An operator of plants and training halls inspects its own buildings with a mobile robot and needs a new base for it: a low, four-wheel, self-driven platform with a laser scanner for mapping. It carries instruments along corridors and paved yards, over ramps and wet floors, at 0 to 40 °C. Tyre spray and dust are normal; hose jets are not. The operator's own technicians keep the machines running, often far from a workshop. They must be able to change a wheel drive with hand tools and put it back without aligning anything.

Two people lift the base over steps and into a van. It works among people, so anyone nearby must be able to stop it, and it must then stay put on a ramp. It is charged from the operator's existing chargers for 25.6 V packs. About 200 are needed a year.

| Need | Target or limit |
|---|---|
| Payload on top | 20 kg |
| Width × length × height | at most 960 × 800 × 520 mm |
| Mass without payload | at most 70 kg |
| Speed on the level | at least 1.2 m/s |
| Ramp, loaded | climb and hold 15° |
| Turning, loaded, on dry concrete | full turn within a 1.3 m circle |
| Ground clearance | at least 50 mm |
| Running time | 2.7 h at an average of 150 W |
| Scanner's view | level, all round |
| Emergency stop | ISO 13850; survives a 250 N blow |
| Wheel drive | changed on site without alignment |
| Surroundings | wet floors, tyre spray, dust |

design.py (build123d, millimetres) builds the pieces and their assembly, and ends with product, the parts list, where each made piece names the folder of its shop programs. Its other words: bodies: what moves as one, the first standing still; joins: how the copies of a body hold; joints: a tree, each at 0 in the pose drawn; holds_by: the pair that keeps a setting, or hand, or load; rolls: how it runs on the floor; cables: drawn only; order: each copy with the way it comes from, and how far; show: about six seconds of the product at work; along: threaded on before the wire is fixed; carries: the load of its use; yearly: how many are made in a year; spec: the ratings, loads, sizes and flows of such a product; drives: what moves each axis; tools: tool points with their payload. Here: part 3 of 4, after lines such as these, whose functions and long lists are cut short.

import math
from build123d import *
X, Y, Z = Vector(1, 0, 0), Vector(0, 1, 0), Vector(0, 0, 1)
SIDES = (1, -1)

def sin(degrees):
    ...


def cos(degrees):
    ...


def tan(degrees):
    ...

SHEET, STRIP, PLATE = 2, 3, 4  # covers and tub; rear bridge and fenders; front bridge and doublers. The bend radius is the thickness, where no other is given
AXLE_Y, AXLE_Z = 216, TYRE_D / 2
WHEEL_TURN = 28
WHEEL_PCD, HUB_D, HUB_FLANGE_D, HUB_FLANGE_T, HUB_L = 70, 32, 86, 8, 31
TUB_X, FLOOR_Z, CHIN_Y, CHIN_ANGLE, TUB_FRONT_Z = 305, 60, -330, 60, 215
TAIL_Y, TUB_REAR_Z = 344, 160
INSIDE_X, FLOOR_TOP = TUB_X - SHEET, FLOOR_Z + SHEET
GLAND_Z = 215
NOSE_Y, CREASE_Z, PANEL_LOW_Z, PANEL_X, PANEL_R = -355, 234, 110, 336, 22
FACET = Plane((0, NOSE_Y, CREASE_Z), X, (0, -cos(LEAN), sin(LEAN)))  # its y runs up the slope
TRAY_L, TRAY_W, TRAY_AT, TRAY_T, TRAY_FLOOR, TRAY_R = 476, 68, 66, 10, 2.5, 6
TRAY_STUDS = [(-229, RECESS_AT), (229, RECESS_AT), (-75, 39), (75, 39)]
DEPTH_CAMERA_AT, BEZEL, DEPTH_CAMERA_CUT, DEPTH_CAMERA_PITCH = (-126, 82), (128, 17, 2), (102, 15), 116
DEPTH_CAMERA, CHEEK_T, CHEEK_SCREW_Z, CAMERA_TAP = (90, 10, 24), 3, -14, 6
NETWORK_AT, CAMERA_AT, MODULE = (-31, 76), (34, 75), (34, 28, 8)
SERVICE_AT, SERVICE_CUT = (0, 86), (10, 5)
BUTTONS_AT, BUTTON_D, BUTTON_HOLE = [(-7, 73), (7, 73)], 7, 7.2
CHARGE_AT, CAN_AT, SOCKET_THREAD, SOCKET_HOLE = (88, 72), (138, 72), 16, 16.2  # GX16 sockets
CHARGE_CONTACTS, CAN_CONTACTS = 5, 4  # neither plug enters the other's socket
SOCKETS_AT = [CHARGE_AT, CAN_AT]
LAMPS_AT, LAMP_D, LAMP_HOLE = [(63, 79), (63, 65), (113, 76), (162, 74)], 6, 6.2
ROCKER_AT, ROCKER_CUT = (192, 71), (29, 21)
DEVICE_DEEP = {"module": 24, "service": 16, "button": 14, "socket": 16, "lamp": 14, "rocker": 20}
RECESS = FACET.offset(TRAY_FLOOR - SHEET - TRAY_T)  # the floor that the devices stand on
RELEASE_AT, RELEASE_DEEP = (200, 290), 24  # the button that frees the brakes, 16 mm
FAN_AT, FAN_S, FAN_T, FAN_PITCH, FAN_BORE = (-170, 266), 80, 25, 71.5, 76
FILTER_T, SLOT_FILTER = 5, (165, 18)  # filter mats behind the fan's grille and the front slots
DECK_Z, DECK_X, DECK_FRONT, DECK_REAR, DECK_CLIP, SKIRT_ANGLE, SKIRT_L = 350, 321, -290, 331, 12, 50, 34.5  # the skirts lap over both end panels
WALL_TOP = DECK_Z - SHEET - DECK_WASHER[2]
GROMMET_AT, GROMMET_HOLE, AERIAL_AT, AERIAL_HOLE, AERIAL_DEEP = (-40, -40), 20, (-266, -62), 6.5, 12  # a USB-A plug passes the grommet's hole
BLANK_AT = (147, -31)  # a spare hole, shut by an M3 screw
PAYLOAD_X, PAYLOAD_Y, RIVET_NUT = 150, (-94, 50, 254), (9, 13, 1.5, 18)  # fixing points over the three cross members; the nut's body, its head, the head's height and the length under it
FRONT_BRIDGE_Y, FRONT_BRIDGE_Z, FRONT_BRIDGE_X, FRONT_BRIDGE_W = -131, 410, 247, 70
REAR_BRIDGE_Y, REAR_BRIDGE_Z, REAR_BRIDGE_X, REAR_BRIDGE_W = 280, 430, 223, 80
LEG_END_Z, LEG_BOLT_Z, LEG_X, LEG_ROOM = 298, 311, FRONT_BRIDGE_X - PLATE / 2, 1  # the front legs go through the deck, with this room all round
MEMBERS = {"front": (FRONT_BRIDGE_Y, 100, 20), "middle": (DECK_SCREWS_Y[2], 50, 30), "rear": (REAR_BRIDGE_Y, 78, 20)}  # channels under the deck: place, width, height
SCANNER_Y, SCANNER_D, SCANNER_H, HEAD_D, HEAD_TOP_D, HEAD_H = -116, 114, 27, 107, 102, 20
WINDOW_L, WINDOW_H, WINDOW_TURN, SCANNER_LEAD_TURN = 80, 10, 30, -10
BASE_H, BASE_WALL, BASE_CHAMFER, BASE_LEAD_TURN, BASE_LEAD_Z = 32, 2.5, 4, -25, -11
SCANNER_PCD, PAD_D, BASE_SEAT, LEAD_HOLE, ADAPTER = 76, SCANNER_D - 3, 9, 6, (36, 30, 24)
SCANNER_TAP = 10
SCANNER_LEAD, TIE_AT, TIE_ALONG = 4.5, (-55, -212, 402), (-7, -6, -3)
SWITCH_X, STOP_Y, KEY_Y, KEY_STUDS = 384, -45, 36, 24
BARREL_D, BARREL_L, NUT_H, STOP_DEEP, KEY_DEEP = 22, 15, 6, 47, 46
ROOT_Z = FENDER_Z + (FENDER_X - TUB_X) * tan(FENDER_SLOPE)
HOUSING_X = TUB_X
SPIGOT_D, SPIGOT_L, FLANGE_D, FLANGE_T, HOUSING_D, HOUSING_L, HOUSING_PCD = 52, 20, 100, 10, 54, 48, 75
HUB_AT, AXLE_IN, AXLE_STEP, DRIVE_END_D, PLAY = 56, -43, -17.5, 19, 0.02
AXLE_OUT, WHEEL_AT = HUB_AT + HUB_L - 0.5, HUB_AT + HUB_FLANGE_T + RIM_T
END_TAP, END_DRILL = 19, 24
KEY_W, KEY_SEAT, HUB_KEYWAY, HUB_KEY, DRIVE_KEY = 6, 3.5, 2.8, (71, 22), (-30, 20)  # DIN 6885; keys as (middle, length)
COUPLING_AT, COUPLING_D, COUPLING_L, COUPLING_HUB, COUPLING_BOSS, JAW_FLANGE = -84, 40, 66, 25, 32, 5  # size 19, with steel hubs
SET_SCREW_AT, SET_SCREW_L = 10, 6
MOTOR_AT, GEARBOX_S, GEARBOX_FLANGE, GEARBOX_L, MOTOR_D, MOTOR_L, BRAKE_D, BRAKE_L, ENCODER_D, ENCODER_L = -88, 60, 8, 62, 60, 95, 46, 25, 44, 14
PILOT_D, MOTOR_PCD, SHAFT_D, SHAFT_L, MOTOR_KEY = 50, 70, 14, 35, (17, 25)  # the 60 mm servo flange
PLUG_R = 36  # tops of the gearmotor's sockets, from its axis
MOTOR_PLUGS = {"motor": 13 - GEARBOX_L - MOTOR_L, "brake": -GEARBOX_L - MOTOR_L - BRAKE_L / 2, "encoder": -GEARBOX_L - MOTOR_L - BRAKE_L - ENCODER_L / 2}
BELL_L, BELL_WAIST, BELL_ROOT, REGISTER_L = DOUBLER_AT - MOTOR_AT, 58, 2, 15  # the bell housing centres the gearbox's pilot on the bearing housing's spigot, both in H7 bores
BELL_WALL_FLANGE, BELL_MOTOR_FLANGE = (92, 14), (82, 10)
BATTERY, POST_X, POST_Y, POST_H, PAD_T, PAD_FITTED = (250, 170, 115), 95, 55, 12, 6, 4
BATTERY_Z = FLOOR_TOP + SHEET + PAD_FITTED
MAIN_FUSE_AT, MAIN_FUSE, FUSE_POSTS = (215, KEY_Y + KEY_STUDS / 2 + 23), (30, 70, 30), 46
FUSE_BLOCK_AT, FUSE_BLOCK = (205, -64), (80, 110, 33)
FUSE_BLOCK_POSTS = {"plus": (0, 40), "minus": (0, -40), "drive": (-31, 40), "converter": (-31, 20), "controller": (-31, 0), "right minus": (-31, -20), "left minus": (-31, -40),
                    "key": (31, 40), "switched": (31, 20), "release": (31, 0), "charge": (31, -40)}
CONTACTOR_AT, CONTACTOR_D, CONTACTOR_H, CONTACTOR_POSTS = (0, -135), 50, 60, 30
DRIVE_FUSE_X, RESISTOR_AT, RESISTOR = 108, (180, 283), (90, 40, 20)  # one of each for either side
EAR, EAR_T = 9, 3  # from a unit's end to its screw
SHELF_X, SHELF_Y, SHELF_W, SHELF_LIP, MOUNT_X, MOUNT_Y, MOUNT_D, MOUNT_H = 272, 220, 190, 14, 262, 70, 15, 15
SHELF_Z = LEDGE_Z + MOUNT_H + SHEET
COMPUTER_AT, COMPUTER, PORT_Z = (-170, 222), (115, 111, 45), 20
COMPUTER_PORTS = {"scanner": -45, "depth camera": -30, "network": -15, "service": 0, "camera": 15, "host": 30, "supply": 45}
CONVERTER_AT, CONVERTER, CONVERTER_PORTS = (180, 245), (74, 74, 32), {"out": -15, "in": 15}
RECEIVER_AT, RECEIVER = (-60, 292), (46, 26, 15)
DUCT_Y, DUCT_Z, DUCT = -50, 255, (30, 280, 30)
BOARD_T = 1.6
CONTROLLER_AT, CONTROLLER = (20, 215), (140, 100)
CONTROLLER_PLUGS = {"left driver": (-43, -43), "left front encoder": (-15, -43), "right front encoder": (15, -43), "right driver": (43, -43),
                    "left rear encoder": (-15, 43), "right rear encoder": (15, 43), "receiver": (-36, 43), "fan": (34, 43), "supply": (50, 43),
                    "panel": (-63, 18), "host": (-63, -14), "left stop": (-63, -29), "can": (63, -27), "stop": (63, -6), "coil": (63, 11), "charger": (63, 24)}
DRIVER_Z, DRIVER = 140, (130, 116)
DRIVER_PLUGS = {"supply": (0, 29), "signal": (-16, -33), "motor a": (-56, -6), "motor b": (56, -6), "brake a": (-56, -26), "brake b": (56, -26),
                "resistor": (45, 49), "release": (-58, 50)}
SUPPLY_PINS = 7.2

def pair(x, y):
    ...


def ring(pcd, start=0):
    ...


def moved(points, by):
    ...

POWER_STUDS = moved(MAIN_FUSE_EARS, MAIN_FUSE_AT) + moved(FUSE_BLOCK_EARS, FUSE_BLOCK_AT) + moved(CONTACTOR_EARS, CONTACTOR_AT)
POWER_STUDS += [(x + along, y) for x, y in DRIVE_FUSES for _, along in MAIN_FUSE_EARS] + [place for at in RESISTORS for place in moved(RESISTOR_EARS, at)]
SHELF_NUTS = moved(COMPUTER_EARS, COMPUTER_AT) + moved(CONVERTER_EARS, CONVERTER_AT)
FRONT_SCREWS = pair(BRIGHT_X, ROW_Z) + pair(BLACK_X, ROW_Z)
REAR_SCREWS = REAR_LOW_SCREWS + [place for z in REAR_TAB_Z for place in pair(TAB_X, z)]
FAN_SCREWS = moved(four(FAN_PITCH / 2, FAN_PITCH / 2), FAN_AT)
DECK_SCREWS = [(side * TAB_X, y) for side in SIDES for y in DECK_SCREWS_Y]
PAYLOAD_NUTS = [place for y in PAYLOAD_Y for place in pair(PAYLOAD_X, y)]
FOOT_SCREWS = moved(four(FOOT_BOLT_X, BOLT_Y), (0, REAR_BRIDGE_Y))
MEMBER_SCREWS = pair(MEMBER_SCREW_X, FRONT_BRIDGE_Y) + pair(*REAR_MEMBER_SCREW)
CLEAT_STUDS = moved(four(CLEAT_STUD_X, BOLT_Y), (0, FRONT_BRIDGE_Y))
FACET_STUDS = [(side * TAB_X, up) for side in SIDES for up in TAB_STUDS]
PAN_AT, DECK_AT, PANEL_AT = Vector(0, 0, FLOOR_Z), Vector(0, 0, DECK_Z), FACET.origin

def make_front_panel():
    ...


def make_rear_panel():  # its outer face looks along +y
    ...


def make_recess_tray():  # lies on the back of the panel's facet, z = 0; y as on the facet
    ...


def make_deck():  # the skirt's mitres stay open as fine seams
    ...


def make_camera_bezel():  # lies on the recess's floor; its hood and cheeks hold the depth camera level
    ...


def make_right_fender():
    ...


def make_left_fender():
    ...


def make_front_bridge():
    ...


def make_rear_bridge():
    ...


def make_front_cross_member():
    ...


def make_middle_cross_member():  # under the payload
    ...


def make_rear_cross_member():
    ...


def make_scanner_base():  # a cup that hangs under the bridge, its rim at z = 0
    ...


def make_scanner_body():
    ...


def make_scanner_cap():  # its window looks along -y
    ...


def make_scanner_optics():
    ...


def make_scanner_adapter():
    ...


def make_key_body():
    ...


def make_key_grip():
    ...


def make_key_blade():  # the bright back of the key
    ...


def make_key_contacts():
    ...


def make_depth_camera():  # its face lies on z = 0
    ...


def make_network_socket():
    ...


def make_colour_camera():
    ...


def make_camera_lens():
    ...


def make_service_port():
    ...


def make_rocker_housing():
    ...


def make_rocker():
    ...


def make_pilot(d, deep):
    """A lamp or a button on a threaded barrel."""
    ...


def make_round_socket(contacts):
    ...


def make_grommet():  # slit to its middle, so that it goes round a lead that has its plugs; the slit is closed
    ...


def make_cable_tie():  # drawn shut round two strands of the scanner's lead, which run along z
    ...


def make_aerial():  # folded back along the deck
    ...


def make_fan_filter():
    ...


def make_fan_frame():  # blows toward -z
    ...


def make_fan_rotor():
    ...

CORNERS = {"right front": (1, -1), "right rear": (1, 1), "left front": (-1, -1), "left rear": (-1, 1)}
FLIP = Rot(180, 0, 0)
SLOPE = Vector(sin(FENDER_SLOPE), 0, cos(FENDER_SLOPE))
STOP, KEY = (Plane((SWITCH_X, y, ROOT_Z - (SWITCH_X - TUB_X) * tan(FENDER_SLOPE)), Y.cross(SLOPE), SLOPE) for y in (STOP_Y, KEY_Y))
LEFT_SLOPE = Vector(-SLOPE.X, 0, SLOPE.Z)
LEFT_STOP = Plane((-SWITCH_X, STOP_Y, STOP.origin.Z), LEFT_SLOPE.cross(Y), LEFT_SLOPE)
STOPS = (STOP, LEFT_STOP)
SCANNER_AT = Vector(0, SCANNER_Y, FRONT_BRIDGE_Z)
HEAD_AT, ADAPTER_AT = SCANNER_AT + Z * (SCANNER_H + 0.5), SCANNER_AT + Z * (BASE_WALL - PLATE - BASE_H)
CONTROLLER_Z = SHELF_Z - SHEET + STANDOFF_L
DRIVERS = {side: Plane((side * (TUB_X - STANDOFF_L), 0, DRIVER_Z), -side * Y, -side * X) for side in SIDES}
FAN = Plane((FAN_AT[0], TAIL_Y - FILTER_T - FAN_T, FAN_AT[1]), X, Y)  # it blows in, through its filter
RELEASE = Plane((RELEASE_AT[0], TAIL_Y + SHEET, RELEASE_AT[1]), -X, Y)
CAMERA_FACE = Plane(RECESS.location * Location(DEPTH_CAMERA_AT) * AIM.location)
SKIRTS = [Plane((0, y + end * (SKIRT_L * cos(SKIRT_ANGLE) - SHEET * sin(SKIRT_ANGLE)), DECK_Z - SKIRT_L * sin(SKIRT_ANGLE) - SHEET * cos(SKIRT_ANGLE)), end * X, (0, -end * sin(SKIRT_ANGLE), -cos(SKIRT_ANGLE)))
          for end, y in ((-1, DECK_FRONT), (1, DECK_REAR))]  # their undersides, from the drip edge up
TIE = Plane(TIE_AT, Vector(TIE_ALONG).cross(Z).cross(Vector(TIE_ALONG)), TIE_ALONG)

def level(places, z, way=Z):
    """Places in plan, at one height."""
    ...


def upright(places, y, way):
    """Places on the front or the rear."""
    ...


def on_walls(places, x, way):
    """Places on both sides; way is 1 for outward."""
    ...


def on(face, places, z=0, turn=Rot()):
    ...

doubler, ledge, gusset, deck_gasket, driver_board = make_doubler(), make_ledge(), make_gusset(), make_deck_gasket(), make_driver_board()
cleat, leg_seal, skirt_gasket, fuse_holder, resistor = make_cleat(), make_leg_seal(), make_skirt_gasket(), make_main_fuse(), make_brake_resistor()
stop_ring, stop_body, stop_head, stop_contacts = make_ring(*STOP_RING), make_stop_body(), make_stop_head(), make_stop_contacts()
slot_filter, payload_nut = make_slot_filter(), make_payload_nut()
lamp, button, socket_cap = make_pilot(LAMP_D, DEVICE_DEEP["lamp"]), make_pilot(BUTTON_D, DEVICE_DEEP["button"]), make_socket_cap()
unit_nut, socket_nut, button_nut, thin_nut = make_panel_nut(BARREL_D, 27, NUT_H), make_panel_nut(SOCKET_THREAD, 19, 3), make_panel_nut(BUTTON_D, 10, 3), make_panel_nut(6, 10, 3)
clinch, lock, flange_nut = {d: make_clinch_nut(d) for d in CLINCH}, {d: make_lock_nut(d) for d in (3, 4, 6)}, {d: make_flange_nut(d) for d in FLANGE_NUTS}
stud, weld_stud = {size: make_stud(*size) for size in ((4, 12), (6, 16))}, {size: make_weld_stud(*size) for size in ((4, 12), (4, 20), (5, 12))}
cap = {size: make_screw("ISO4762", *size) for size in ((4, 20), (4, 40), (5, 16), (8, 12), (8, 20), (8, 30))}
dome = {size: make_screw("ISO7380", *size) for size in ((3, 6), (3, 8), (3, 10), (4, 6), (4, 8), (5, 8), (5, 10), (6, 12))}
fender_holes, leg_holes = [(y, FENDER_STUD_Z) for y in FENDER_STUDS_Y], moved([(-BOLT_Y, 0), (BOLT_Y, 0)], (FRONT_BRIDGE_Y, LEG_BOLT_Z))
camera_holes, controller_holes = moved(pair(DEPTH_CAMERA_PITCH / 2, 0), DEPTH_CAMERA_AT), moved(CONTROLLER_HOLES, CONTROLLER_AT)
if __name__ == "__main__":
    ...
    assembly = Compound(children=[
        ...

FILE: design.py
        *[p * dome[4, 8] for p in level(SHELF_NUTS, SHELF_Z + EAR_T)],  # Plate screw

        Location(PANEL_AT) * make_front_panel(),  # Front panel-1
        *[p * dome[5, 8] for p in upright(FRONT_SCREWS[:2], NOSE_Y, -Y)],  # Bright front screw
        *[p * dome[5, 8] for p in upright(FRONT_SCREWS[2:], NOSE_Y, -Y)],  # Black front screw
        *[p * weld_stud[4, 12] for p in on(FACET, FACET_STUDS, -SHEET, FLIP)],  # Panel stud
        *[p * flange_nut[4] for p in on(FACET, FACET_STUDS, -2 * SHEET, FLIP)],  # Panel nut
        FACET.offset(-SHEET).location * make_recess_tray(),  # Recess tray-1
        *[p * weld_stud[4, 20] for p in on(FACET, TRAY_STUDS, -SHEET, FLIP)],  # Tray stud
        *[p * flange_nut[4] for p in on(FACET, TRAY_STUDS, -SHEET - TRAY_T, FLIP)],  # Tray nut
        RECESS.location * Location(DEPTH_CAMERA_AT) * make_camera_bezel(),  # Camera bezel-1
        CAMERA_FACE.location * make_depth_camera(),  # Depth camera-1
        *[CAMERA_FACE.location * Location((side * (DEPTH_CAMERA[0] / 2 + CHEEK_T), 0, CHEEK_SCREW_Z), (0, side * 90, 0)) * dome[3, 8] for side in SIDES],  # Bezel screw
        *[p * dome[3, 10] for p in on(RECESS, camera_holes, BEZEL[2])],  # Camera screw
        *[p * lock[3] for p in on(RECESS, camera_holes, -TRAY_FLOOR, FLIP)],  # Camera nut
        RECESS.location * Location(NETWORK_AT) * make_network_socket(),  # Network socket-1
        RECESS.location * Location(CAMERA_AT) * make_colour_camera(),  # Colour camera-1
        RECESS.location * Location((*CAMERA_AT, MODULE[2] - 3)) * make_camera_lens(),  # Camera lens-1
        *[p * unit_nut for p in on(RECESS, (NETWORK_AT, CAMERA_AT), -TRAY_FLOOR, FLIP)],  # Module nut
        RECESS.location * Location(SERVICE_AT) * make_service_port(),  # Service port-1
        *[p * button for p in on(RECESS, BUTTONS_AT)],  # Push button
        *[p * lamp for p in on(RECESS, LAMPS_AT)],  # Lamp
        *[p * button_nut for p in on(RECESS, BUTTONS_AT, -TRAY_FLOOR, FLIP)],  # Button nut
        *[p * thin_nut for p in on(RECESS, LAMPS_AT, -TRAY_FLOOR, FLIP)],  # Lamp nut
        RECESS.location * Location(CHARGE_AT) * make_round_socket(CHARGE_CONTACTS),  # Charge socket-1
        RECESS.location * Location(CAN_AT) * make_round_socket(CAN_CONTACTS),  # Round socket-1
        *[p * socket_cap for p in on(RECESS, SOCKETS_AT)],  # Socket cap
        *[p * socket_nut for p in on(RECESS, SOCKETS_AT, -TRAY_FLOOR, FLIP)],  # Socket nut
        RECESS.location * Location(ROCKER_AT) * make_rocker_housing(),  # Rocker switch-1
        RECESS.location * Location(ROCKER_AT) * make_rocker(),  # Rocker-1

        Location((0, TAIL_Y + SHEET, 0)) * make_rear_panel(),  # Rear panel-1
        *[p * dome[5, 8] for p in upright(REAR_SCREWS, TAIL_Y + SHEET, Y)],  # Rear screw
        FAN.offset(FAN_T).location * make_fan_filter(),  # Fan filter-1
        FAN.location * make_fan_frame(),  # Fan frame-1
        FAN.location * make_fan_rotor(),  # Fan rotor-1
        *[p * cap[4, 40] for p in upright(FAN_SCREWS, TAIL_Y + SHEET, Y)],  # Fan screw
        *[p * lock[4] for p in upright(FAN_SCREWS, TAIL_Y - FILTER_T - FAN_T, -Y)],  # Fan nut
        RELEASE.location * make_pilot(SOCKET_THREAD, RELEASE_DEEP),  # Release button-1
        RELEASE.offset(-SHEET).location * FLIP * socket_nut,  # Release nut-1

        Location((TUB_X, 0, ROOT_Z)) * make_right_fender(),  # Right fender-1
        Location((-TUB_X, 0, ROOT_Z)) * make_left_fender(),  # Left fender-1
        *[p * weld_stud[5, 12] for p in on_walls(fender_holes, TUB_X, -1)],  # Fender stud
        *[p * flange_nut[5] for p in on_walls(fender_holes, INSIDE_X, -1)],  # Fender nut
        *[face.location * stop_ring for face in STOPS],  # Stop background
        *[face.location * stop_body for face in STOPS],  # Stop button
        *[face.location * stop_head for face in STOPS],  # Stop mushroom
        *[face.location * stop_contacts for face in STOPS],  # Stop contacts
        KEY.location * make_key_body(),  # Key switch-1
        KEY.location * make_key_grip(),  # Key grip-1
        KEY.location * make_key_blade(),  # Key blade-1
        KEY.location * make_key_contacts(),  # Key contacts-1
        *[p * unit_nut for face in (STOP, KEY, LEFT_STOP) for p in on(face, [(0, 0)], -STRIP, FLIP)],  # Switch nut

        Location(DECK_AT) * make_deck(),  # Deck-1
        *[p * dome[5, 10] for p in level(DECK_SCREWS, DECK_Z)],  # Deck screw
        *[Location((x, y, DECK_Z)) * payload_nut for x, y in PAYLOAD_NUTS],  # Payload nut
        *[face.location * skirt_gasket for face in SKIRTS],  # Skirt gasket
        Location((*BLANK_AT, DECK_Z)) * dome[3, 8],  # Blanking screw-1
        Location((*BLANK_AT, DECK_Z - SHEET)) * FLIP * lock[3],  # Blanking nut-1
        Location((0, MEMBERS["middle"][0], DECK_Z - SHEET)) * make_middle_cross_member(),  # Middle cross member-1
        Location((0, FRONT_BRIDGE_Y, DECK_Z - SHEET)) * make_front_cross_member(),  # Front cross member-1
        *[p * clinch[4] for p in level(MEMBER_SCREWS, DECK_Z - 2 * SHEET, -Z)],  # Member nut
        *[p * dome[4, 8] for p in level(MEMBER_SCREWS, DECK_Z)],  # Member screw
        Location((0, FRONT_BRIDGE_Y, FRONT_BRIDGE_Z)) * make_front_bridge(),  # Front bridge-1
        *[p * leg_seal for p in level(pair(LEG_X, FRONT_BRIDGE_Y), WALL_TOP)],  # Leg seal
        *[Location((side * (FRONT_BRIDGE_X - PLATE), FRONT_BRIDGE_Y, WALL_TOP), (0, 0, 90 - 90 * side)) * cleat for side in SIDES],  # Cleat
        *[p * stud[6, 16] for p in level(CLEAT_STUDS, DECK_Z - SHEET, -Z)],  # Cleat stud
        *[p * flange_nut[6] for p in level(CLEAT_STUDS, WALL_TOP - STRIP, -Z)],  # Cleat nut
        *[p * clinch[6] for p in on_walls(leg_holes, FRONT_BRIDGE_X - PLATE - STRIP, -1)],  # Leg nut
        *[p * dome[6, 12] for p in on_walls(leg_holes, FRONT_BRIDGE_X, 1)],  # Leg screw
        Location((0, REAR_BRIDGE_Y, DECK_Z - SHEET)) * make_rear_cross_member(),  # Rear cross member-1
        Location((0, REAR_BRIDGE_Y, REAR_BRIDGE_Z)) * make_rear_bridge(),  # Rear bridge-1
        *[Plane((side * (REAR_BRIDGE_X - STRIP), REAR_BRIDGE_Y, DECK_Z + STRIP), -side * X, side * Y).location * gusset for side in SIDES],  # Gusset
        *[p * clinch[6] for p in level(FOOT_SCREWS, DECK_Z + STRIP)],  # Foot nut
        *[p * dome[6, 12] for p in level(FOOT_SCREWS, DECK_Z - 2 * SHEET, -Z)],  # Foot screw
        Location(SCANNER_AT) * make_scanner_body(),  # Scanner body-1
        Location(HEAD_AT, (0, 0, WINDOW_TURN)) * make_scanner_cap(),  # Scanner cap-1
        Location(HEAD_AT, (0, 0, WINDOW_TURN)) * make_scanner_optics(),  # Scanner optics-1
        Location(SCANNER_AT - Z * PLATE) * make_scanner_base(),  # Scanner base-1
        Location(ADAPTER_AT) * make_scanner_adapter(),  # Scanner adapter-1

        *[p * cap[4, 20] for p in level(moved(ring(SCANNER_PCD, 45), (0, SCANNER_Y)), FRONT_BRIDGE_Z - PLATE - BASE_SEAT, -Z)],  # Scanner screw
        TIE.location * make_cable_tie(),  # Cable tie-1
        Location((*GROMMET_AT, DECK_Z)) * make_grommet(),  # Grommet-1
        Location((*AERIAL_AT, DECK_Z)) * make_aerial(),  # Aerial-1
        Location((*AERIAL_AT, DECK_Z - SHEET), (180, 0, 0)) * thin_nut,  # Aerial nut-1
    ])


# ---------------------------------------------------------------- pieces
STEEL, ALLOY_SHEET, ALLOY = "structural steel S355", "aluminium 5052-H32", "aluminium 6061-T6"
WHITE, BLACK, GRAPHITE, BLUE, ZINC = "#ececf0 paint", "#161616 paint", "#3a3a3e paint", "#0874e4 paint", "zinc steel"
GEARMOTOR = "geared DC motor 24 V 200 W 4000 rpm, 40:1 in two stages, 15 N m rated, 60 mm flange, with spring brake 0.5 N m with hand release, and 500-line encoder"
COUPLING = "jaw coupling size 19, 40 x 66, steel hubs, bores 14 and 19 with keyways, spider 64 ShD, 21 N m rated, 42 N m peak"
WHEEL = "pneumatic wheel 10 x 4.00-6, complete: blue steel disc rim with 32 bore and four holes on 70, rim band, inner tube with TR87 valve, block-tread tyre, 2 bar"
SCANNER = "360 degree laser scanner 5 V 3 W, 10 turns a second, with its own motor, bearing and encoder"
STOP_UNIT = "emergency stop button 22 mm, 50 mm head, latching, twist release"
KEY_UNIT = "key operator 22 mm, two detented positions, with its key"
MOUNT = "rubber buffer mount 15 x 15, M4 stud and M4 nut"
FAN_UNIT, CAMERA, ROCKER = "axial fan 80 x 80 x 25, 24 V 2 W", "panel colour camera module USB 5 V 1 W, M22 barrel", "snap-in rocker switch 29 x 21, 24 V 10 A"


def made(name, material, finish, threads=None):
    return {name: {"folder": name.lower().replace(" ", "_"), "material": material, "finish": finish, **({"threads": threads} if threads else {})}}


def bought(name, sold_as, material, finish, grams, **more):
    return {name: {"bought": sold_as, "material": material, "finish": finish, "grams": grams, **more}}


def standard(sold_as, *names, finish=None):
    return {name: {"bought": sold_as, **({"finish": finish} if finish else {})} for name in names}


def thread(male, d, pitch, low, high, places=((0, 0),)):
    return [{"male": male, "d": d, "pitch": pitch, "from": [x, y, low], "to": [x, y, high]} for x, y in places]


def nuts(sold_as, finish, grams, d, pitch, high, *names):
    return {name: {"bought": sold_as, "material": "steel", "finish": finish, "grams": grams, "threads": thread(False, d, pitch, 0, high)} for name in names}


def set_screw_thread(start):
    return [{"male": False, "d": 5, "pitch": 0.8, "from": [COUPLING_BOSS / 2, 0, SET_SCREW_AT], "to": [start, 0, SET_SCREW_AT]}]


BARREL_THREAD, MODULE_THREAD = thread(True, BARREL_D, 1, 0, 5 - BARREL_L), thread(True, BARREL_D, 1, 0, -DEVICE_DEEP["module"])
SOCKET_THREADS = thread(True, SOCKET_THREAD, 1, 0, -DEVICE_DEEP["socket"])
CAMERA_THREADS = [{"male": False, "d": 3, "pitch": 0.5, "from": [side * DEPTH_CAMERA[0] / 2, 0, CHEEK_SCREW_Z], "to": [side * (DEPTH_CAMERA[0] / 2 - CAMERA_TAP), 0, CHEEK_SCREW_Z]} for side in SIDES]

PIECES = {
    **made("Floor pan", STEEL, BLACK), **made("Right wall", STEEL, BLACK), **made("Left wall", STEEL, BLACK), **made("Doubler", STEEL, BLACK), **made("Ledge", STEEL, BLACK),
    **made("Deck", ALLOY_SHEET, WHITE), **made("Front panel", ALLOY_SHEET, WHITE), **made("Rear panel", ALLOY_SHEET, WHITE), **made("Recess tray", ALLOY, WHITE),
    **made("Right fender", ALLOY_SHEET, GRAPHITE), **made("Left fender", ALLOY_SHEET, GRAPHITE),
    **made("Front bridge", STEEL, GRAPHITE), **made("Rear bridge", STEEL, GRAPHITE), **made("Gusset", STEEL, GRAPHITE), **made("Cleat", STEEL, ZINC),
    **made("Front cross member", ALLOY_SHEET, "aluminium"), **made("Middle cross member", ALLOY_SHEET, "aluminium"), **made("Rear cross member", ALLOY_SHEET, "aluminium"),
    **made("Scanner base", "PA12", "#1c1c1e plastic"), **made("Camera bezel", "PA12", "#1c1c1e plastic"),
    **made("Slot filter", "foam", "black rubber"), **made("Deck gasket", "foam", "black rubber"), **made("Skirt gasket", "foam", "black rubber"), **made("Leg seal", "foam", "black rubber"), **made("Battery pad", "foam", "black rubber"),
    **made("Bearing housing", ALLOY, "aluminium"),
    **made("Bell housing", ALLOY, "aluminium", thread(False, 8, 1.25, BELL_L, BELL_L - BELL_WALL_FLANGE[1], ring(HOUSING_PCD, 45)) + thread(False, 5, 0.8, 0, BELL_MOTOR_FLANGE[1], ring(MOTOR_PCD, 45))),
    **made("Axle", "steel C45", "steel", thread(False, 8, 1.25, AXLE_OUT, AXLE_OUT - END_TAP)),
    **made("Inner spacer", "mild steel S235", "steel"), **made("Outer spacer", ALLOY, "aluminium"),
    **made("Hub", "steel C45", ZINC, thread(False, 8, 1.25, HUB_FLANGE_T, 0, ring(WHEEL_PCD))), **made("End washer", STEEL, "yellow zinc"),
    **made("Battery tray", ALLOY_SHEET, "aluminium"), **made("Battery strap", STEEL, ZINC), **made("Electronics plate", ALLOY_SHEET, "aluminium"),
    **made("Controller board", "FR4", "green plastic"), **made("Driver board", "FR4", "green plastic"),

    **bought("Outer rim", WHEEL, "steel DC01", BLUE, 455), **bought("Inner rim", WHEEL, "steel DC01", BLUE, 455),
    **bought("Tyre", WHEEL, "rubber", "#26262a rubber", 950), **bought("Inner tube", WHEEL, "rubber", "black rubber", 150, flexible=True),
    **bought("Hub cap", "soft push-on cap for an M8 socket head", "TPE", "#1890ea plastic", 2),
    **bought("Gearbox", GEARMOTOR, "steel", "steel", 800), **bought("Motor", GEARMOTOR, "steel", "black paint", 1050),
    **bought("Brake", GEARMOTOR, "steel", ZINC, 215), **bought("Encoder", GEARMOTOR, "ABS", "black plastic", 30), **bought("Gearmotor shaft", GEARMOTOR, "steel", "steel", 70),
    **bought("Coupling motor half", COUPLING, "steel", "blackened steel", 174, threads=set_screw_thread(SHAFT_D / 2 + 2.3)), **bought("Coupling spider", COUPLING, "TPU", "green plastic", 9),
    **bought("Coupling axle half", COUPLING, "steel", "blackened steel", 149, threads=set_screw_thread(DRIVE_END_D / 2 + HUB_KEYWAY)),
    **standard("BEARING 6004", "Bearing inner ring", "Bearing outer ring"), **standard("ORING 88x3", "O-ring"), **bought("Bonded seal", "bonded seal M8, 8.7 x 14 x 1, nitrile, 400 bar", "steel", ZINC, 0.55),
    **bought("Lip seal", "rotary shaft seal 25 x 40 x 7, type AS, nbr", "rubber NBR", "black rubber", 12),
    **bought("Shaft circlip", "shaft circlip DIN 471 20 x 1.2, groove 19 x 1.3", "spring steel", "blackened steel", 1.3, flexible=True),
    **bought("Bore circlip", "bore circlip DIN 472 42 x 1.75, groove 44.5 x 1.85", "spring steel", "blackened steel", 5.4, flexible=True),
    **bought("Hub key", "parallel key DIN6885 A 6 x 6 x 22, steel C45", "steel C45", "steel", 5.8), **bought("Axle key", "parallel key DIN6885 A 6 x 6 x 20, steel C45", "steel C45", "steel", 5.3),
    **bought("Motor key", "parallel key DIN6885 A 5 x 5 x 25, steel C45", "steel C45", "steel", 4.7),

    **bought("Battery", "LiFePO4 battery 25.6 V 20 Ah with protection board (BMS, 60 A) and thermistor", "ABS", "#23364f plastic", 4800),
    **bought("Main fuse", "MIDI fuse holder with 60 A fuse, 32 V", "PA6", "black plastic", 70), **bought("Drive fuse", "MIDI fuse holder with 40 A fuse, 32 V", "PA6", "black plastic", 70),
    **bought("Brake resistor", "aluminium-housed braking resistor 2.2 ohm 100 W with thermal cut-out", "aluminium", "aluminium", 130),
    **bought("Fuse block", "blade fuse block 32 V 100 A, two buses of three ways, with minus bar and cover", "PA6", "black plastic", 210),
    **bought("Contactor", "DC contactor 100 A, coil 24 V 4 W with suppressor", "PA6", "black plastic", 320),
    **bought("Computer", "fanless mini computer 12 V 25 W with USB and Ethernet", "aluminium", "dark grey paint", 620),
    **bought("Converter", "DC-DC converter 24 V to 12 V 5 A, wide input, potted", "aluminium", "aluminium", 260),
    **bought("Receiver", "2.4 GHz remote-control receiver 5 V 0.3 W, serial output", "ABS", "black plastic", 15),
    **bought("Aerial", "2.4 GHz hinged aerial with M6 bulkhead foot", "ABS", "black plastic", 14, threads=thread(True, 6, 0.75, 0, -AERIAL_DEEP)),
    **bought("Wiring duct", "self-adhesive slotted wiring duct 30 x 30, 280 long", "PVC", "grey plastic", 45),
    **bought("Mount stud", MOUNT, "steel", ZINC, 3, threads=thread(True, 4, 0.7, 0, -10)), **bought("Mount rubber", MOUNT, "rubber", "black rubber", 2.3),
    **bought("Mount nut", MOUNT, "steel", ZINC, 3, threads=thread(False, 4, 0.7, MOUNT_H, MOUNT_H - 6)),
    **bought("Fan filter", "framed filter mat for an 80 mm fan, 80 x 80 x 5", "PA6", "black plastic", 12),
    **bought("Fan frame", FAN_UNIT, "PBT-GF30", "black plastic", 50), **bought("Fan rotor", FAN_UNIT, "PBT-GF30", "black plastic", 35),

    **bought("Scanner body", SCANNER, "ABS", "#242427 plastic", 260, threads=thread(False, 4, 0.7, 0, SCANNER_TAP, ring(SCANNER_PCD, 45))),
    **bought("Scanner cap", SCANNER, "PC", "#6f2d80 plastic", 30), **bought("Scanner optics", SCANNER, "ABS", "black plastic", 70),
    **bought("Scanner adapter", "serial to USB adapter of the scanner, 5 V, self-adhesive", "ABS", "black plastic", 18),
    **bought("Stop background", "self-adhesive yellow ring 42.4 x 80 x 1 for an emergency stop button", "PVC", "#f5c400 plastic", 5),
    **bought("Stop button", STOP_UNIT, "PA6", "black plastic", 30, threads=BARREL_THREAD), **bought("Stop mushroom", STOP_UNIT, "PA6", "#e2382c plastic", 18),
    **bought("Stop contacts", "snap-on contact block for 22 mm units, 2 NC, 24 V 6 A, sealed", "PA6", "black plastic", 30),
    **bought("Key switch", KEY_UNIT, "PA6", "black plastic", 25, threads=BARREL_THREAD), **bought("Key grip", KEY_UNIT, "PA6", "black plastic", 10), **bought("Key blade", KEY_UNIT, "brass", "chrome", 8),
    **bought("Key contacts", "snap-on contact block for 22 mm units, 1 NO, 24 V 6 A, sealed", "PA6", "black plastic", 20),
    **nuts("panel nut M22 x 1", ZINC, 12, BARREL_D, 1, NUT_H, "Switch nut", "Module nut"),
    **bought("Depth camera", "stereo depth camera module 90 x 10 x 24, USB 5 V 2.5 W, 87 x 58 degrees", "aluminium", "black plastic", 45, threads=CAMERA_THREADS),
    **bought("Network socket", "panel RJ45 feed-through socket, M22 barrel", "PA6", "#202024 plastic", 25, threads=MODULE_THREAD),
    **bought("Colour camera", CAMERA, "PA6", "#2c2c30 plastic", 28, threads=MODULE_THREAD), **bought("Camera lens", CAMERA, "glass", "chrome", 2),
    **bought("Service port", "snap-in USB-C panel socket", "PA6", "#303034 plastic", 3),
    **bought("Push button", "miniature push button M7, 24 V 0.5 A", "PA6", "#4a4d54 plastic", 2, threads=thread(True, BUTTON_D, 0.75, 0, -10)),
    **bought("Lamp", "LED pilot lamp M6, amber, 3.3 V 5 mA with resistor", "PC", "#b8702a plastic", 1, threads=thread(True, LAMP_D, 0.75, 0, -10)),
    **bought("Charge socket", f"round metal panel socket M16 x 1, GX16 type, {CHARGE_CONTACTS} female contacts, 5 A each", "zinc", "chrome", 10, threads=SOCKET_THREADS),
    **bought("Round socket", f"round metal panel socket M16 x 1, GX16 type, {CAN_CONTACTS} female contacts, 5 A each", "zinc", "chrome", 10, threads=SOCKET_THREADS),
    **bought("Release button", "panel push button 16 mm, momentary, raised, 24 V 3 A, sealed", "stainless steel 304", "chrome", 14, threads=thread(True, SOCKET_THREAD, 1, 0, -12)),
    **bought("Socket cap", "push-on dust cap for a GX16 socket", "rubber", "black rubber", 3),
    **nuts("panel nut M16 x 1", ZINC, 3, SOCKET_THREAD, 1, 3, "Socket nut", "Release nut"), **nuts("panel nut M7 x 0.75", ZINC, 0.7, BUTTON_D, 0.75, 3, "Button nut"),
    **bought("Rocker switch", ROCKER, "PA6", "black plastic", 9), **bought("Rocker", ROCKER, "PA6", "#1e1e20 plastic", 3),

    # Screws and plain nuts are set with threadlocker
    **bought("Deck washer", "heavy washer DIN 7349, 5.3 x 15 x 2", "steel", ZINC, 2.4),
    **bought("Payload nut", "blind rivet nut M6, closed end, flat head with seal, for 4 mm of sheet, stainless", "stainless steel 304", "steel", 6.4, threads=thread(False, 6, 1, RIVET_NUT[2], 3 - RIVET_NUT[3])),
    **standard("CLINCH M4", "Ledge nut", "Plate nut", "Member nut"), **standard("CLINCH M5", "Deck nut", "Front nut", "Rear nut"),
    **standard("CLINCH M6", "Leg nut", "Foot nut"), **standard("STANDOFF M3x10", "Wall standoff", "Plate standoff"),
    **standard("STUD M6x16", "Battery stud", "Cleat stud"), **standard("STUD M4x12", "Floor stud"),
    **nuts("flange nut M4 with a plain face, 10 across", ZINC, 1.5, 4, 0.7, 4.6, "Panel nut", "Tray nut"),
    **nuts("serrated flange nut M5, class 8, zinc plated, DIN 6923", ZINC, 1.8, 5, 0.8, 5, "Fender nut"), **nuts("serrated flange nut M6, class 8, zinc plated, DIN 6923", ZINC, 3.2, 6, 1, 6, "Cleat nut"),
    **bought("Fender stud", "aluminium weld stud M5 x 12, ISO 13918 PT, AlMg3", ALLOY_SHEET, "aluminium", 0.6, threads=thread(True, 5, 0.8, 2, 12)),
    **bought("Panel stud", "aluminium weld stud M4 x 12, ISO 13918 PT, AlMg3", ALLOY_SHEET, "aluminium", 0.4, threads=thread(True, 4, 0.7, 2, 12)),
    **bought("Tray stud", "aluminium weld stud M4 x 20, ISO 13918 PT, AlMg3", ALLOY_SHEET, "aluminium", 0.7, threads=thread(True, 4, 0.7, 2, 20)),
    **standard("ISO10511 M3", "Camera nut", "Blanking nut"), **standard("ISO10511 M4", "Floor nut", "Fan nut"), **standard("ISO7040 M6", "Battery nut"),
    **standard("GLAND M12", "Gland", finish="black plastic"), **nuts("gland lock nut M12 x 1.5", ZINC, 2.5, 12, 1.5, 4, "Gland nut"),
    **bought("Grommet", "split rubber grommet for a 20 mm hole, 2 mm panel, sealing on a 4 mm cable", "rubber EPDM", "black rubber", 3),
    **bought("Cable tie", "cable tie 2.5 x 100, nylon, 80 N", "PA6", "black plastic", 0.2, flexible=True),
    **nuts("panel nut M6 x 0.75", ZINC, 1, LAMP_D, 0.75, 3, "Aerial nut", "Lamp nut"), **standard("ISO4026 M5x6", "Set screw"),
    **standard("ISO4762 M8x30", "Housing screw", finish=ZINC), **standard("ISO4762 M8x20", "End screw"), **standard("ISO4762 M8x12", "Wheel screw"), **standard("ISO4762 M5x16", "Motor screw"),
    **standard("ISO4762 M4x20", "Scanner screw"), **standard("ISO4762 M4x40", "Fan screw"),
    **standard("ISO7380 M3x6", "Driver screw", "Controller screw"), **standard("ISO7380 M3x10", "Camera screw"), **standard("ISO7380 M3x8", "Bezel screw"), **standard("ISO7380 M3x8", "Blanking screw", finish=WHITE),
    **standard("ISO7380 M4x6", "Mount screw"), **standard("ISO7380 M4x8", "Plate screw"), **standard("ISO7380 M4x8", "Member screw", finish=WHITE),
    **standard("ISO7380 M5x8", "Bright front screw", "Rear screw", finish=ZINC), **standard("ISO7380 M5x8", "Black front screw"),
    **standard("ISO7380 M5x10", "Deck screw", finish=WHITE), **standard("ISO7380 M6x12", "Leg screw", "Foot screw", finish=ZINC),
}


# ---------------------------------------------------------------- what holds what
def copies(name, count, first=1):
    return [f"{name}-{n}" for n in range(first, first + count)]


def nth(n, *names):
    return [f"{name}-{n}" for name in names]


def share(n, name, count):
    """The nth lot of so many copies."""
    return copies(name, count, count * (n - 1) + 1)


def joined(names, to, how):
    return [[name, to, how] for name in names]


WALLS = {1: "Right wall-1", 2: "Left wall-1"}
TAB_NUTS = {1: ["Rear nut-3", "Rear nut-5"], 2: ["Rear nut-4", "Rear nut-6"]}
LEDGES = {1: (1, 2), 2: (3, 4)}
LEDGE_OF_MOUNT = {1: 2, 2: 4, 3: 1, 4: 3}
FENDERS = {1: "Right fender-1", 2: "Left fender-1"}
TURNING = ("Axle", "Inner spacer", "Shaft circlip", "Hub key", "Axle key", "Gearmotor shaft", "Motor key", "Coupling motor half", "Coupling spider", "Coupling axle half",
           "Hub", "Inner rim", "Outer rim", "Tyre", "Inner tube", "End washer", "End screw", "Hub cap")
NUMBERED = list(enumerate(CORNERS, 1))

JOINS = joined(copies("Front nut", 4) + copies("Rear nut", 2) + copies("Battery stud", 6) + copies("Floor stud", len(POWER_STUDS)), "Floor pan-1", "press")
for n, wall in WALLS.items():
    JOINS += joined(["Floor pan-1"] + share(n, "Doubler", 2) + share(n, "Ledge", 2), wall, "weld") + joined(share(n, "Doubler", 2), "Floor pan-1", "weld")  # MIG fillets, in a jig
    JOINS += joined(share(n, "Deck nut", 4) + TAB_NUTS[n] + share(n, "Wall standoff", 4), wall, "press") + joined(nth(n, "Deck gasket", "Wiring duct"), wall, "glue")
    JOINS += joined(share(n, "Fender stud", 6), FENDERS[n], "weld") + joined(share(n, "Leg nut", 2), f"Cleat-{n}", "press") + joined(nth(n, "Skirt gasket", "Leg seal"), "Deck-1", "glue")
    JOINS += [[f"Stop background-{n}", FENDERS[n], "glue"], [f"Slot filter-{n}", "Floor pan-1", "glue"]]
for n, _ in NUMBERED:
    JOINS += [[f"Ledge nut-{n}", f"Ledge-{LEDGE_OF_MOUNT[n]}", "press"], [f"Hub cap-{n}", f"End screw-{n}", "press"], [f"Lip seal-{n}", f"Bearing housing-{n}", "press"]]
    JOINS += joined([f"Bearing inner ring-{n}", f"Bearing inner ring-{n + 4}"], f"Axle-{n}", "press")
    JOINS += joined(nth(n, "Mount stud", "Mount nut"), f"Mount rubber-{n}", "glue")
JOINS += joined(copies("Plate nut", 6) + copies("Plate standoff", 6), "Electronics plate-1", "press") + joined(["Receiver-1"], "Electronics plate-1", "glue")
JOINS += joined(copies("Panel stud", 4) + copies("Tray stud", 4), "Front panel-1", "weld")  # by capacitor discharge, which leaves the face unmarked
JOINS += joined(nth(1, "Service port", "Rocker switch"), "Recess tray-1", "snap") + [["Socket cap-1", "Charge socket-1", "press"], ["Socket cap-2", "Round socket-1", "press"]]
JOINS += joined(copies("Member nut", 2) + copies("Cleat stud", 4), "Front cross member-1", "press") + joined(copies("Member nut", 2, 3), "Rear cross member-1", "press")
JOINS += joined(copies("Gusset", 2), "Rear bridge-1", "weld") + joined(copies("Foot nut", 4), "Rear bridge-1", "press")  # TIG fillets; clinched
JOINS += [["Battery pad-1", "Battery tray-1", "glue"], ["Scanner adapter-1", "Scanner base-1", "glue"], ["Stop contacts-1", "Stop button-1", "snap"], ["Stop contacts-2", "Stop button-2", "snap"], ["Key contacts-1", "Key switch-1", "snap"]]
JOINS += [["Camera lens-1", "Colour camera-1", "press"]]
for n, member in enumerate(("Front", "Middle", "Rear"), 1):  # riveted through both sheets
    JOINS += joined(share(n, "Payload nut", 2), "Deck-1", "press") + joined(share(n, "Payload nut", 2), f"{member} cross member-1", "press")


# ---------------------------------------------------------------- order of assembly
def put(names, way=None, travel=40):
    return {"put": [names] if isinstance(names, str) else names, **({"from": list(way), "travel": travel} if way else {})}


def bring(names, *moves):
    """The way out from its place, move by move."""
    return {"put": [names] if isinstance(names, str) else names, "path": [list(move) for move in moves]}


def group(name, *steps):
    return {"group": name, "steps": list(steps)}


def side_steps(n, side):
    out, mounts = side * X, [m for m, ledge in LEDGE_OF_MOUNT.items() if ledge in LEDGES[n]]
    ledges = [step for m in mounts for step in (group(f"ledge {m}", put(f"Ledge-{LEDGE_OF_MOUNT[m]}"), put(f"Ledge nut-{m}", -Z, 10)), put(f"@ledge {m}", -out, 60))]
    return [group(f"side {n}", put(WALLS[n]), put(share(n, "Deck nut", 4), -Z, 10), put(TAB_NUTS[n], -Y, 10), put(share(n, "Wall standoff", 4), out, 20), put(share(n, "Doubler", 2), -out), *ledges),
            put(f"@side {n}", out, 80)]


def key_way(side):
    return Z * cos(WHEEL_TURN) - Y * side * sin(WHEEL_TURN)


def motor_steps(n, side):
    """The gearmotor is held against the doubler while the housing's spigot and the coupling's jaws enter it from outside."""
    out = side * X
    return [group(f"drive {n}", put(nth(n, "Gearbox", "Motor", "Brake", "Encoder", "Gearmotor shaft")), put(f"Motor key-{n}", key_way(side), 40), put(f"Coupling motor half-{n}", out),
                  put(f"Set screw-{n}", key_way(side), 30), put(f"Coupling spider-{n}", out), put(f"Bell housing-{n}", out, 60), put(share(n, "Motor screw", 4), -out, 220)),
            bring(f"@drive {n}", -out * 25 + Y * 4, Z * 300)]


def housing_steps(n, side):
    out, bearing = side * X, lambda k: nth(k, "Bearing outer ring", "Bearing inner ring")
    return [group(f"housing {n}", put(f"Bearing housing-{n}"), put(f"Lip seal-{n}", out, 20), put(bearing(n), -out, 80), put(f"Axle-{n}", out, 110), put(f"Inner spacer-{n}", -out, 80),
                  put(f"Outer spacer-{n}", -out, 80), put(bearing(n + 4), -out, 50), put(f"Shaft circlip-{n}", -out), put(f"Bore circlip-{n}", -out),
                  put(nth(n, "Hub key", "Axle key"), key_way(side), 50), put(f"Coupling axle half-{n}", -out), put(f"Set screw-{n + 4}", key_way(side), 30), put(f"O-ring-{n}", -out, 70)),
            put(f"@housing {n}", out, 80), put(share(n, "Bonded seal", 4), out, 90), put(share(n, "Housing screw", 4), out, 110)]


def wheel_steps(n, side):
    out = side * X
    return [group(f"wheel {n}", put(nth(n, "Inner rim", "Outer rim", "Tyre", "Inner tube")), put(f"Hub-{n}", -out, 90), put(share(n, "Wheel screw", 4), out, 70)),
            put(f"@wheel {n}", out, 130), put(f"End washer-{n}", out), put(f"End screw-{n}", out, 60), put(f"Hub cap-{n}", out)]


def fender_steps(n, side, *switches):
    return [group(f"fender {n}", put(FENDERS[n]), put(share(n, "Fender stud", 6), -side * X, 20), *switches), put(f"@fender {n}", side * X, 80), bring(share(n, "Fender nut", 6), -side * X * 50, Z * 50)]


FRONT = FACET.z_dir
ORDER = [put("Floor pan-1"), put(copies("Front nut", 4), Y, 20), put(copies("Rear nut", 2), -Y, 20), put(copies("Battery stud", 6) + copies("Floor stud", len(POWER_STUDS)), -Z, 25),
         *side_steps(1, 1), *side_steps(2, -1), put(copies("Gland", 3), X, 20), bring(copies("Gland nut", 3), -X * 40, Z * 150),
         put("Gland-4", -X, 20), bring("Gland nut-4", X * 40, Z * 150), put(copies("Slot filter", 2), Y, 20),
         *[step for n, name in NUMBERED for step in motor_steps(n, CORNERS[name][0]) + housing_steps(n, CORNERS[name][0])],
         *[step for n, side in enumerate(SIDES, 1) for step in (bring(f"Driver board-{n}", -side * X * 40, Z * 260), bring(share(n, "Driver screw", 4), -side * X * 40, Z * 260),
                                                                bring(f"Wiring duct-{n}", -side * X * 40, Z * 100))],
         put(nth(1, "Main fuse", "Fuse block", "Contactor", "Battery tray") + copies("Drive fuse", 2) + copies("Brake resistor", 2), Z, 300),
         put(copies("Floor nut", len(POWER_STUDS)) + copies("Battery nut", 4), Z, 300),
         *[put(nth(n, "Mount stud", "Mount rubber", "Mount nut"), Z, 180) for n in range(1, 5)],
         group("electronics", put("Electronics plate-1"), put(copies("Plate nut", 6) + copies("Plate standoff", 6), -Z, 30), put(nth(1, "Controller board", "Computer", "Converter", "Receiver"), Z, 60),
               put(copies("Controller screw", 6) + copies("Plate screw", 6), Z, 60)),
         put("@electronics", Z, 170), put(copies("Mount screw", 4), Z, 150),
         *fender_steps(1, 1, put("Stop background-1", SLOPE), put(nth(1, "Stop button", "Stop mushroom"), SLOPE), put(nth(1, "Key switch", "Key grip", "Key blade"), SLOPE), put(copies("Switch nut", 2), -SLOPE),
                       put(nth(1, "Stop contacts", "Key contacts"), -SLOPE)),
         *fender_steps(2, -1, put("Stop background-2", LEFT_SLOPE), put(nth(2, "Stop button", "Stop mushroom"), LEFT_SLOPE), put("Switch nut-3", -LEFT_SLOPE),
                       put("Stop contacts-2", -LEFT_SLOPE)),
         group("front", put("Front panel-1"), put(copies("Panel stud", 4) + copies("Tray stud", 4), -FRONT, 30), put("Recess tray-1", -FRONT, 30),
               put(copies("Tray nut", 4), -FRONT, 20),
               group("depth camera", put("Camera bezel-1"), put("Depth camera-1", Y), put("Bezel screw-1", X, 12), put("Bezel screw-2", -X, 12)), put("@depth camera", -Y, 50),
               put(nth(1, "Network socket", "Service port", "Charge socket", "Round socket") + copies("Push button", 2) + copies("Lamp", 4), FRONT, 50),
               put(nth(1, "Colour camera", "Camera lens"), FRONT, 50), put(nth(1, "Rocker switch", "Rocker"), FRONT, 50), put(copies("Camera screw", 2) + copies("Socket cap", 2), FRONT, 30),
               put(copies("Camera nut", 2) + copies("Module nut", 2) + copies("Socket nut", 2) + copies("Button nut", 2) + copies("Lamp nut", 4), -FRONT)),
         put("@front", FRONT, 70), put(copies("Bright front screw", 2) + copies("Black front screw", 2), -Y, 20),
         *[bring(share(n, "Panel nut", 2), -FRONT * 20, -side * X * 30, Y * 40, Z * 110) for n, side in enumerate(SIDES, 1)],
         group("rear", put("Rear panel-1"), put("Fan filter-1", -Y), put(nth(1, "Fan frame", "Fan rotor"), -Y), put(copies("Fan screw", 4) + ["Release button-1"], Y, 50), put(copies("Fan nut", 4) + ["Release nut-1"], -Y, 30)),
         put("@rear", Y, 60), put(copies("Rear screw", 6), Y, 20),
         put("Battery pad-1", Z, 300), put("Battery-1", Z, 300), put("Battery strap-1", Z, 300), put(copies("Battery nut", 2, 5), Z, 300),
         *[step for n, name in NUMBERED for step in wheel_steps(n, CORNERS[name][0])],
         group("deck", put("Deck-1"), put(nth(1, "Aerial", "Blanking screw"), Z, 30), put(nth(1, "Aerial nut", "Blanking nut"), -Z),
               *[put(f"Skirt gasket-{n}", face.z_dir, 20) for n, face in enumerate(SKIRTS, 1)],
               group("front member", put("Front cross member-1"), put(copies("Member nut", 2), -Z, 20), put(copies("Cleat stud", 4), Z, 20)),
               group("rear member", put("Rear cross member-1"), put(copies("Member nut", 2, 3), -Z, 20)),
               put("@front member", -Z, 60), put("@rear member", -Z, 60), put("Middle cross member-1", -Z, 60), put(copies("Member screw", 4), Z, 20),
               put(copies("Payload nut", 6), Z, 40),
               group("front bridge", put("Front bridge-1"), put(nth(1, "Scanner body", "Scanner cap", "Scanner optics"), Z),
                     group("scanner base", put("Scanner base-1"), put("Scanner adapter-1", Z)), put("@scanner base", -Z, 120), put(copies("Scanner screw", 4), -Z, 120)),
               put("@front bridge", Z, 80), put(copies("Leg seal", 2), -Z, 60),
               *[step for n, side in enumerate(SIDES, 1) for step in (group(f"cleat {n}", put(f"Cleat-{n}"), put(share(n, "Leg nut", 2), -side * X, 40)), put(f"@cleat {n}", -Z, 60),
                                                                      put(share(n, "Leg screw", 2), side * X, 20))],
               put(copies("Cleat nut", 4), -Z, 60), put("Grommet-1", Z, 20), {"put": ["Cable tie-1"], "in_place": "tied"},
               group("rear bridge", put("Rear bridge-1"), put(copies("Gusset", 2), Y, 60), bring(copies("Foot nut", 2), Z * 10, Y * 40), bring(copies("Foot nut", 2, 3), Z * 10, -Y * 40)),
               put("@rear bridge", Z), put(copies("Foot screw", 4), -Z)),
         put(copies("Deck gasket", 2), Z, 20), put(copies("Deck washer", 2), Z, 40), put("@deck", Z, 80), put(copies("Deck screw", 8), Z, 20)]


SAME, NEXT = "as at the corner before", "as at the corner after"


def lead(d, finish, *corners):
    """A cable laid in straight runs, with each corner bent at a little over three diameters."""
    rows = [list(corner) for corner in corners]
    for word, order in ((SAME, rows), (NEXT, rows[::-1])):
        for known, row in zip(order, order[1:]):
            row[:] = [k if v == word else v for k, v in zip(known, row)]
    points = [Vector(row) for row in rows]
    ways = [(b - a).normalized() for a, b in zip(points, points[1:])]
    through = [(points[0], ways[0])]
    for corner, before, after in zip(points[1:], ways, ways[1:]):
        back = 3.3 * d * tan(before.get_angle(after) / 2)
        through += [(corner - before * back, before), (corner + after * back, after)]
    return cable(d, finish, through + [(points[-1], ways[-1])])


def cable(d, finish, through):
    return {"d": d, "finish": finish, "through": [["chassis", [round(v, 1) for v in point], [round(v, 3) for v in way]] for point, way in through]}


def rise(point, z):
    """A terminal, and the corner over it."""
    return [Vector(point), Vector(Vector(point).X, Vector(point).Y, z)]


def post(name, z):
    return rise((*moved([FUSE_BLOCK_POSTS[name]], FUSE_BLOCK_AT)[0], FLOOR_TOP + FUSE_BLOCK[2]), z)


def plug(name, z, pin=(0, 0)):
    return rise((*moved(moved([CONTROLLER_PLUGS[name]], CONTROLLER_AT), pin)[0], CONTROLLER_Z + BOARD_T), z)


def driver(side, name, out, pin=0):
    x, y = DRIVER_PLUGS[name]
    return [DRIVERS[side].from_local_coords((x + pin, y, BOARD_T + z)) for z in (0, out)]


def port(unit, size, x, y):
    face = Vector(unit[0] + x, unit[1] - size[1] / 2 - 2, SHELF_Z + PORT_Z)
    return [face, Vector(face.X, y, face.Z)]


def gearmotor(side, end, name, z):
    return rise((side * (HOUSING_X + MOTOR_AT + MOTOR_PLUGS[name]), end * AXLE_Y, AXLE_Z + PLUG_R), z)


def device(place, kind, out=22):
    return [RECESS.from_local_coords((*place, -DEVICE_DEEP[kind] - z)) for z in (0, out)]


def under_fender(face, y, deep):
    """From a switch's terminal to the height of the wall's glands."""
    start = face.from_local_coords((0, y, -deep))
    return [start, start - face.z_dir * ((start.Z - GLAND_Z) / face.z_dir.Z)]


def ducted(side, x, z):
    """Through a wall duct from front to rear, x from the wall, at the height z; the outer lanes run further."""
    return [Vector(side * (INSIDE_X - x), DUCT_Y + end * (DUCT[1] / 2 + 50 - 1.5 * x), z) for end in (-1, 1)]


def between(start, *rest):
    """From the first terminal over the corners to the last one."""
    return [*start, *rest[:-1], *rest[-1][::-1]]


def scanner_loop():
    """The scanner's lead hangs in a loop over the deck, passes its tie twice and goes back into the base."""
    out, back = (Vector(sin(a), -cos(a), 0) for a in (SCANNER_LEAD_TURN, BASE_LEAD_TURN))
    base, strand = SCANNER_AT + Z * (BASE_LEAD_Z - PLATE), TIE.x_dir * SCANNER_LEAD / 2
    loop = [TIE.origin + strand, *(Vector(p) for p in ((-84, -247, 387), (-116, -279, 369), (-144, -288, 364), (-165, -265, 364), (-150, -236, 370), (-100, -229, 384))), TIE.origin - strand]
    ways = [((b - a).normalized() + (c - b).normalized()).normalized() for a, b, c in zip(loop, loop[1:], loop[2:])]
    return cable(SCANNER_LEAD, "black rubber", [(SCANNER_AT + Z * 9 + out * (SCANNER_D / 2 + 2.5), out), *zip(loop, [TIE.z_dir, *ways, -TIE.z_dir]),
                                                (base + back * (SCANNER_D / 2 + 2), -back), (base - back * (ADAPTER[1] / 2 / back.Y), -back)])


RED, DARK, GREY = "red rubber", "black rubber", "grey rubber"
POST_Z = BATTERY_Z + BATTERY[2] + POST_H - 3
fuse = lambda end, z: rise((MAIN_FUSE_AT[0], MAIN_FUSE_AT[1] + end * FUSE_POSTS / 2, FLOOR_TOP + MAIN_FUSE[2]), z)
drive_fuse = lambda side, end, z: rise((side * (DRIVE_FUSE_X + end * FUSE_POSTS / 2), CONTACTOR_AT[1], FLOOR_TOP + MAIN_FUSE[2]), z)
resistor_end = lambda side, z: rise((side * RESISTOR_AT[0], RESISTOR_AT[1], FLOOR_TOP + RESISTOR[2]), z)
release = lambda x: [RELEASE.from_local_coords((-x, 0, -RELEASE_DEEP - z)) for z in (0, 20)]
battery = lambda pole: [Vector(x, pole * POST_Y, POST_Z) for x in (POST_X + 6, POST_X + 50)]
contactor = lambda end, z: rise((CONTACTOR_AT[0] + end * CONTACTOR_POSTS / 2, CONTACTOR_AT[1], FLOOR_TOP + CONTACTOR_H), z)
computer = lambda name, y: port(COMPUTER_AT, COMPUTER, COMPUTER_PORTS[name], y)
converter = lambda name, y: port(CONVERTER_AT, CONVERTER, CONVERTER_PORTS[name], y)
receiver = lambda x, z: rise((RECEIVER_AT[0] + x, RECEIVER_AT[1], SHELF_Z + RECEIVER[2]), z)
SUPPLY_Z, LEAD_Z, LOOP_Z = DRIVER_Z + DRIVER_PLUGS["supply"][1], FRONT_BRIDGE_Z - PLATE + BASE_LEAD_Z, BATTERY_Z + BATTERY[2] + 5
LOW_LANE, HIGH_LANE, LOOM_Y, LOOM_Z, WIRE_PITCH, PORTS_Y = DUCT_Z + 5, DUCT_Z + 26, -250, 312, 1.6, 132
COMPUTER_DEVICES = {"depth camera": [CAMERA_FACE.from_local_coords((0, 0, -DEPTH_CAMERA[2] - z)) for z in (0, 22)],
                    "network": device(NETWORK_AT, "module"), "service": device(SERVICE_AT, "service"), "camera": device(CAMERA_AT, "module")}
PANEL_DEVICES = [(place, "button") for place in BUTTONS_AT] + [(place, "lamp") for place in LAMPS_AT] + [(ROCKER_AT, "rocker")]
PANEL_WIRES = [((x + 1.5 * pole, up), kind, finish) for (x, up), kind in PANEL_DEVICES for pole, finish in ((-1, RED), (1, DARK))]

# Rails
#   pack 25.6 V, 60 A: battery, 60 A main fuse, the fuse block's live bus, contactor, in 10 mm2; the block's minus bar is the one ground point
#   drives 25.6 V, each side 22 A rated, 29 A for seconds: contactor, a 40 A fuse a side, the driver's XT60, in 4 mm2; the returns go to the minus bar
#   key, 25.6 V 2.5 A: live bus, 5 A fuse, key contact, the block's switched bus, in 1 mm2. Without it the controller is dead and the contactor open
#   switched bus: 3 A fuse, converter (12 V 5 A), computer; 2 A fuse, controller, which makes 5 V and 3.3 V
#   charge, 29.2 V 5 A, with the key on or off: front socket (two contacts a pole), 7.5 A fuse, live bus
#   the converter's, the controller's and the charge lead have two cores and are drawn to their fuse's post; the return core goes on to the minus bar beside it
#   brake release, 25.6 V 1.2 A: live bus, 3 A fuse, the rear button, both drivers, in 0.75 mm2. While it is held the robot can be pushed, with the key off or the stop pressed;
#   with a flat pack each brake is latched open by its lever
# Loads and inputs
#   4 motors, 10.5 A rated, 14 A peak: one full bridge each on their side's driver, 2 x 1.5 mm2 on an XT30
#   4 brakes, 24 V 0.29 A: a 0.75 A fuse each and the brake switch on the driver, 2 x 0.25 mm2; they close when that opens or the drive rail drops
#   2 braking resistors, 14 A in pulses: each driver's chopper holds its rail under 31 V when the pack takes no charge, 2 x 1.5 mm2 on an XT30 of the other sex
#   4 encoders, 5 V: the controller's timer inputs, 4 cores.  2 drivers: PWM, enable, brake and current sense to the controller, 10 cores
#   2 stop buttons, in series by the controller board's tracks: one contact of each in series with the contactor's coil, one gates the drivers' enable and brake lines and is read by the controller, 4 cores each
#   contactor's coil, 24 V 0.17 A: the controller's switch, behind the first contact
#   the charge socket's fifth contact, which the charger's plug ties to minus: holds that switch open and is read by the controller, 2 cores
#   fan, 24 V 0.1 A; receiver, 5 V; CAN socket; lamps, buttons and the enable rocker: the controller's plugs, each kind with a housing of its own
#   scanner (through its adapter), depth camera, colour camera, service port and controller: the computer's USB, 5 V.  Network socket: its Ethernet port
CABLES = [
    # supply
    lead(6, RED, *between(battery(1), fuse(1, POST_Z))),
    lead(6, RED, *between(fuse(-1, 130), post("plus", 130))),
    lead(6, DARK, *between(battery(-1), post("minus", POST_Z))),
    lead(6, RED, *between(post("drive", 150), (148, -55, SAME), (SAME, -95, SAME), contactor(1, 150))),
    lead(4.5, RED, *between([contactor(-1, 0)[0] + Vector(0, 5, -5)], (SAME, -103, SAME), (NEXT, SAME, SAME), drive_fuse(1, -1, FLOOR_TOP + CONTACTOR_H - 5))),
    lead(4.5, RED, *between([contactor(-1, 0)[0] - Vector(5, 0, 5)], drive_fuse(-1, -1, FLOOR_TOP + CONTACTOR_H - 5))),
    lead(4.5, RED, *between(drive_fuse(1, 1, SUPPLY_Z), (NEXT, SAME, SAME), driver(1, "supply", 47, SUPPLY_PINS / 2))),
    lead(4.5, RED, *between(drive_fuse(-1, 1, SUPPLY_Z), (NEXT, -100, SAME), driver(-1, "supply", 88, SUPPLY_PINS / 2))),
    lead(4.5, DARK, *between(post("right minus", 125), (NEXT, NEXT, SAME), driver(1, "supply", 47, -SUPPLY_PINS / 2))),
    lead(4.5, DARK, *between(post("left minus", 130), (NEXT, SAME, SAME), (NEXT, NEXT, SAME), driver(-1, "supply", 47, -SUPPLY_PINS / 2))),
    lead(4, DARK, *between(post("converter", SHELF_Z + PORT_Z), converter("in", 110))),
    lead(4, DARK, *between(converter("out", PORTS_Y), computer("supply", PORTS_Y))),
    lead(4, DARK, *between(post("controller", 242), (125, NEXT, SAME), plug("supply", 242))),
    lead(4, DARK, *between(device(CHARGE_AT, "socket", 15), (110, LOOM_Y, NEXT), post("charge", 235))),
    lead(3.5, RED, *between(under_fender(KEY, -KEY_STUDS / 2, KEY_DEEP), (NEXT, SAME, SAME), post("key", GLAND_Z))),

    lead(3.5, RED, *between(under_fender(KEY, KEY_STUDS / 2, KEY_DEEP), (210, SAME, SAME), (SAME, NEXT, NEXT), post("switched", 203))),
    # braking resistors and brake release
    *[lead(6, DARK, *between(driver(side, "resistor", 48), (SAME, 80, SAME), (SAME, 115, NEXT), (SAME, NEXT, SAME), resistor_end(side, 170))) for side in SIDES],
    lead(3, RED, *between(post("release", 297), (NEXT, 250, SAME), release(4))),
    lead(3, RED, *between(release(0), (SAME, 90, SAME), driver(1, "release", 18))),
    lead(3, RED, *between(release(-4), (-200, 20, SAME), driver(-1, "release", 18))),
    # motors, brakes, encoders and drivers
    *[lead(d, DARK, *between(driver(side, f"{name} {'ab'[side != end]}", out), (SAME, end * along, SAME), (side * 185, end * across, NEXT), (NEXT, SAME, NEXT), gearmotor(side, end, name, z)))
      for name, d, out, along, across, z in (("motor", 6, 36, 118, 160, 188), ("brake", 3, 26, 128, 148, 178)) for side, end in CORNERS.values()],
    *[lead(4, GREY, *between(gearmotor(side, end, "encoder", 185), (SAME, TAIL_Y - 14, SAME), (SAME, SAME, NEXT), plug(f"{name} encoder", 248))) for name, (side, end) in CORNERS.items() if end > 0],
    *[lead(4, GREY, *between(gearmotor(side, end, "encoder", LOW_LANE), *ducted(side, 23, LOW_LANE), (side * 60, SAME, SAME), plug(f"{name} encoder", LOW_LANE)))
      for name, (side, end) in CORNERS.items() if end < 0],
    *[lead(5, GREY, *between(plug(f"{name} driver", 249), (side * 100, 100, SAME), (NEXT, NEXT, SAME), driver(side, "signal", 35))) for name, side in (("right", 1), ("left", -1))],
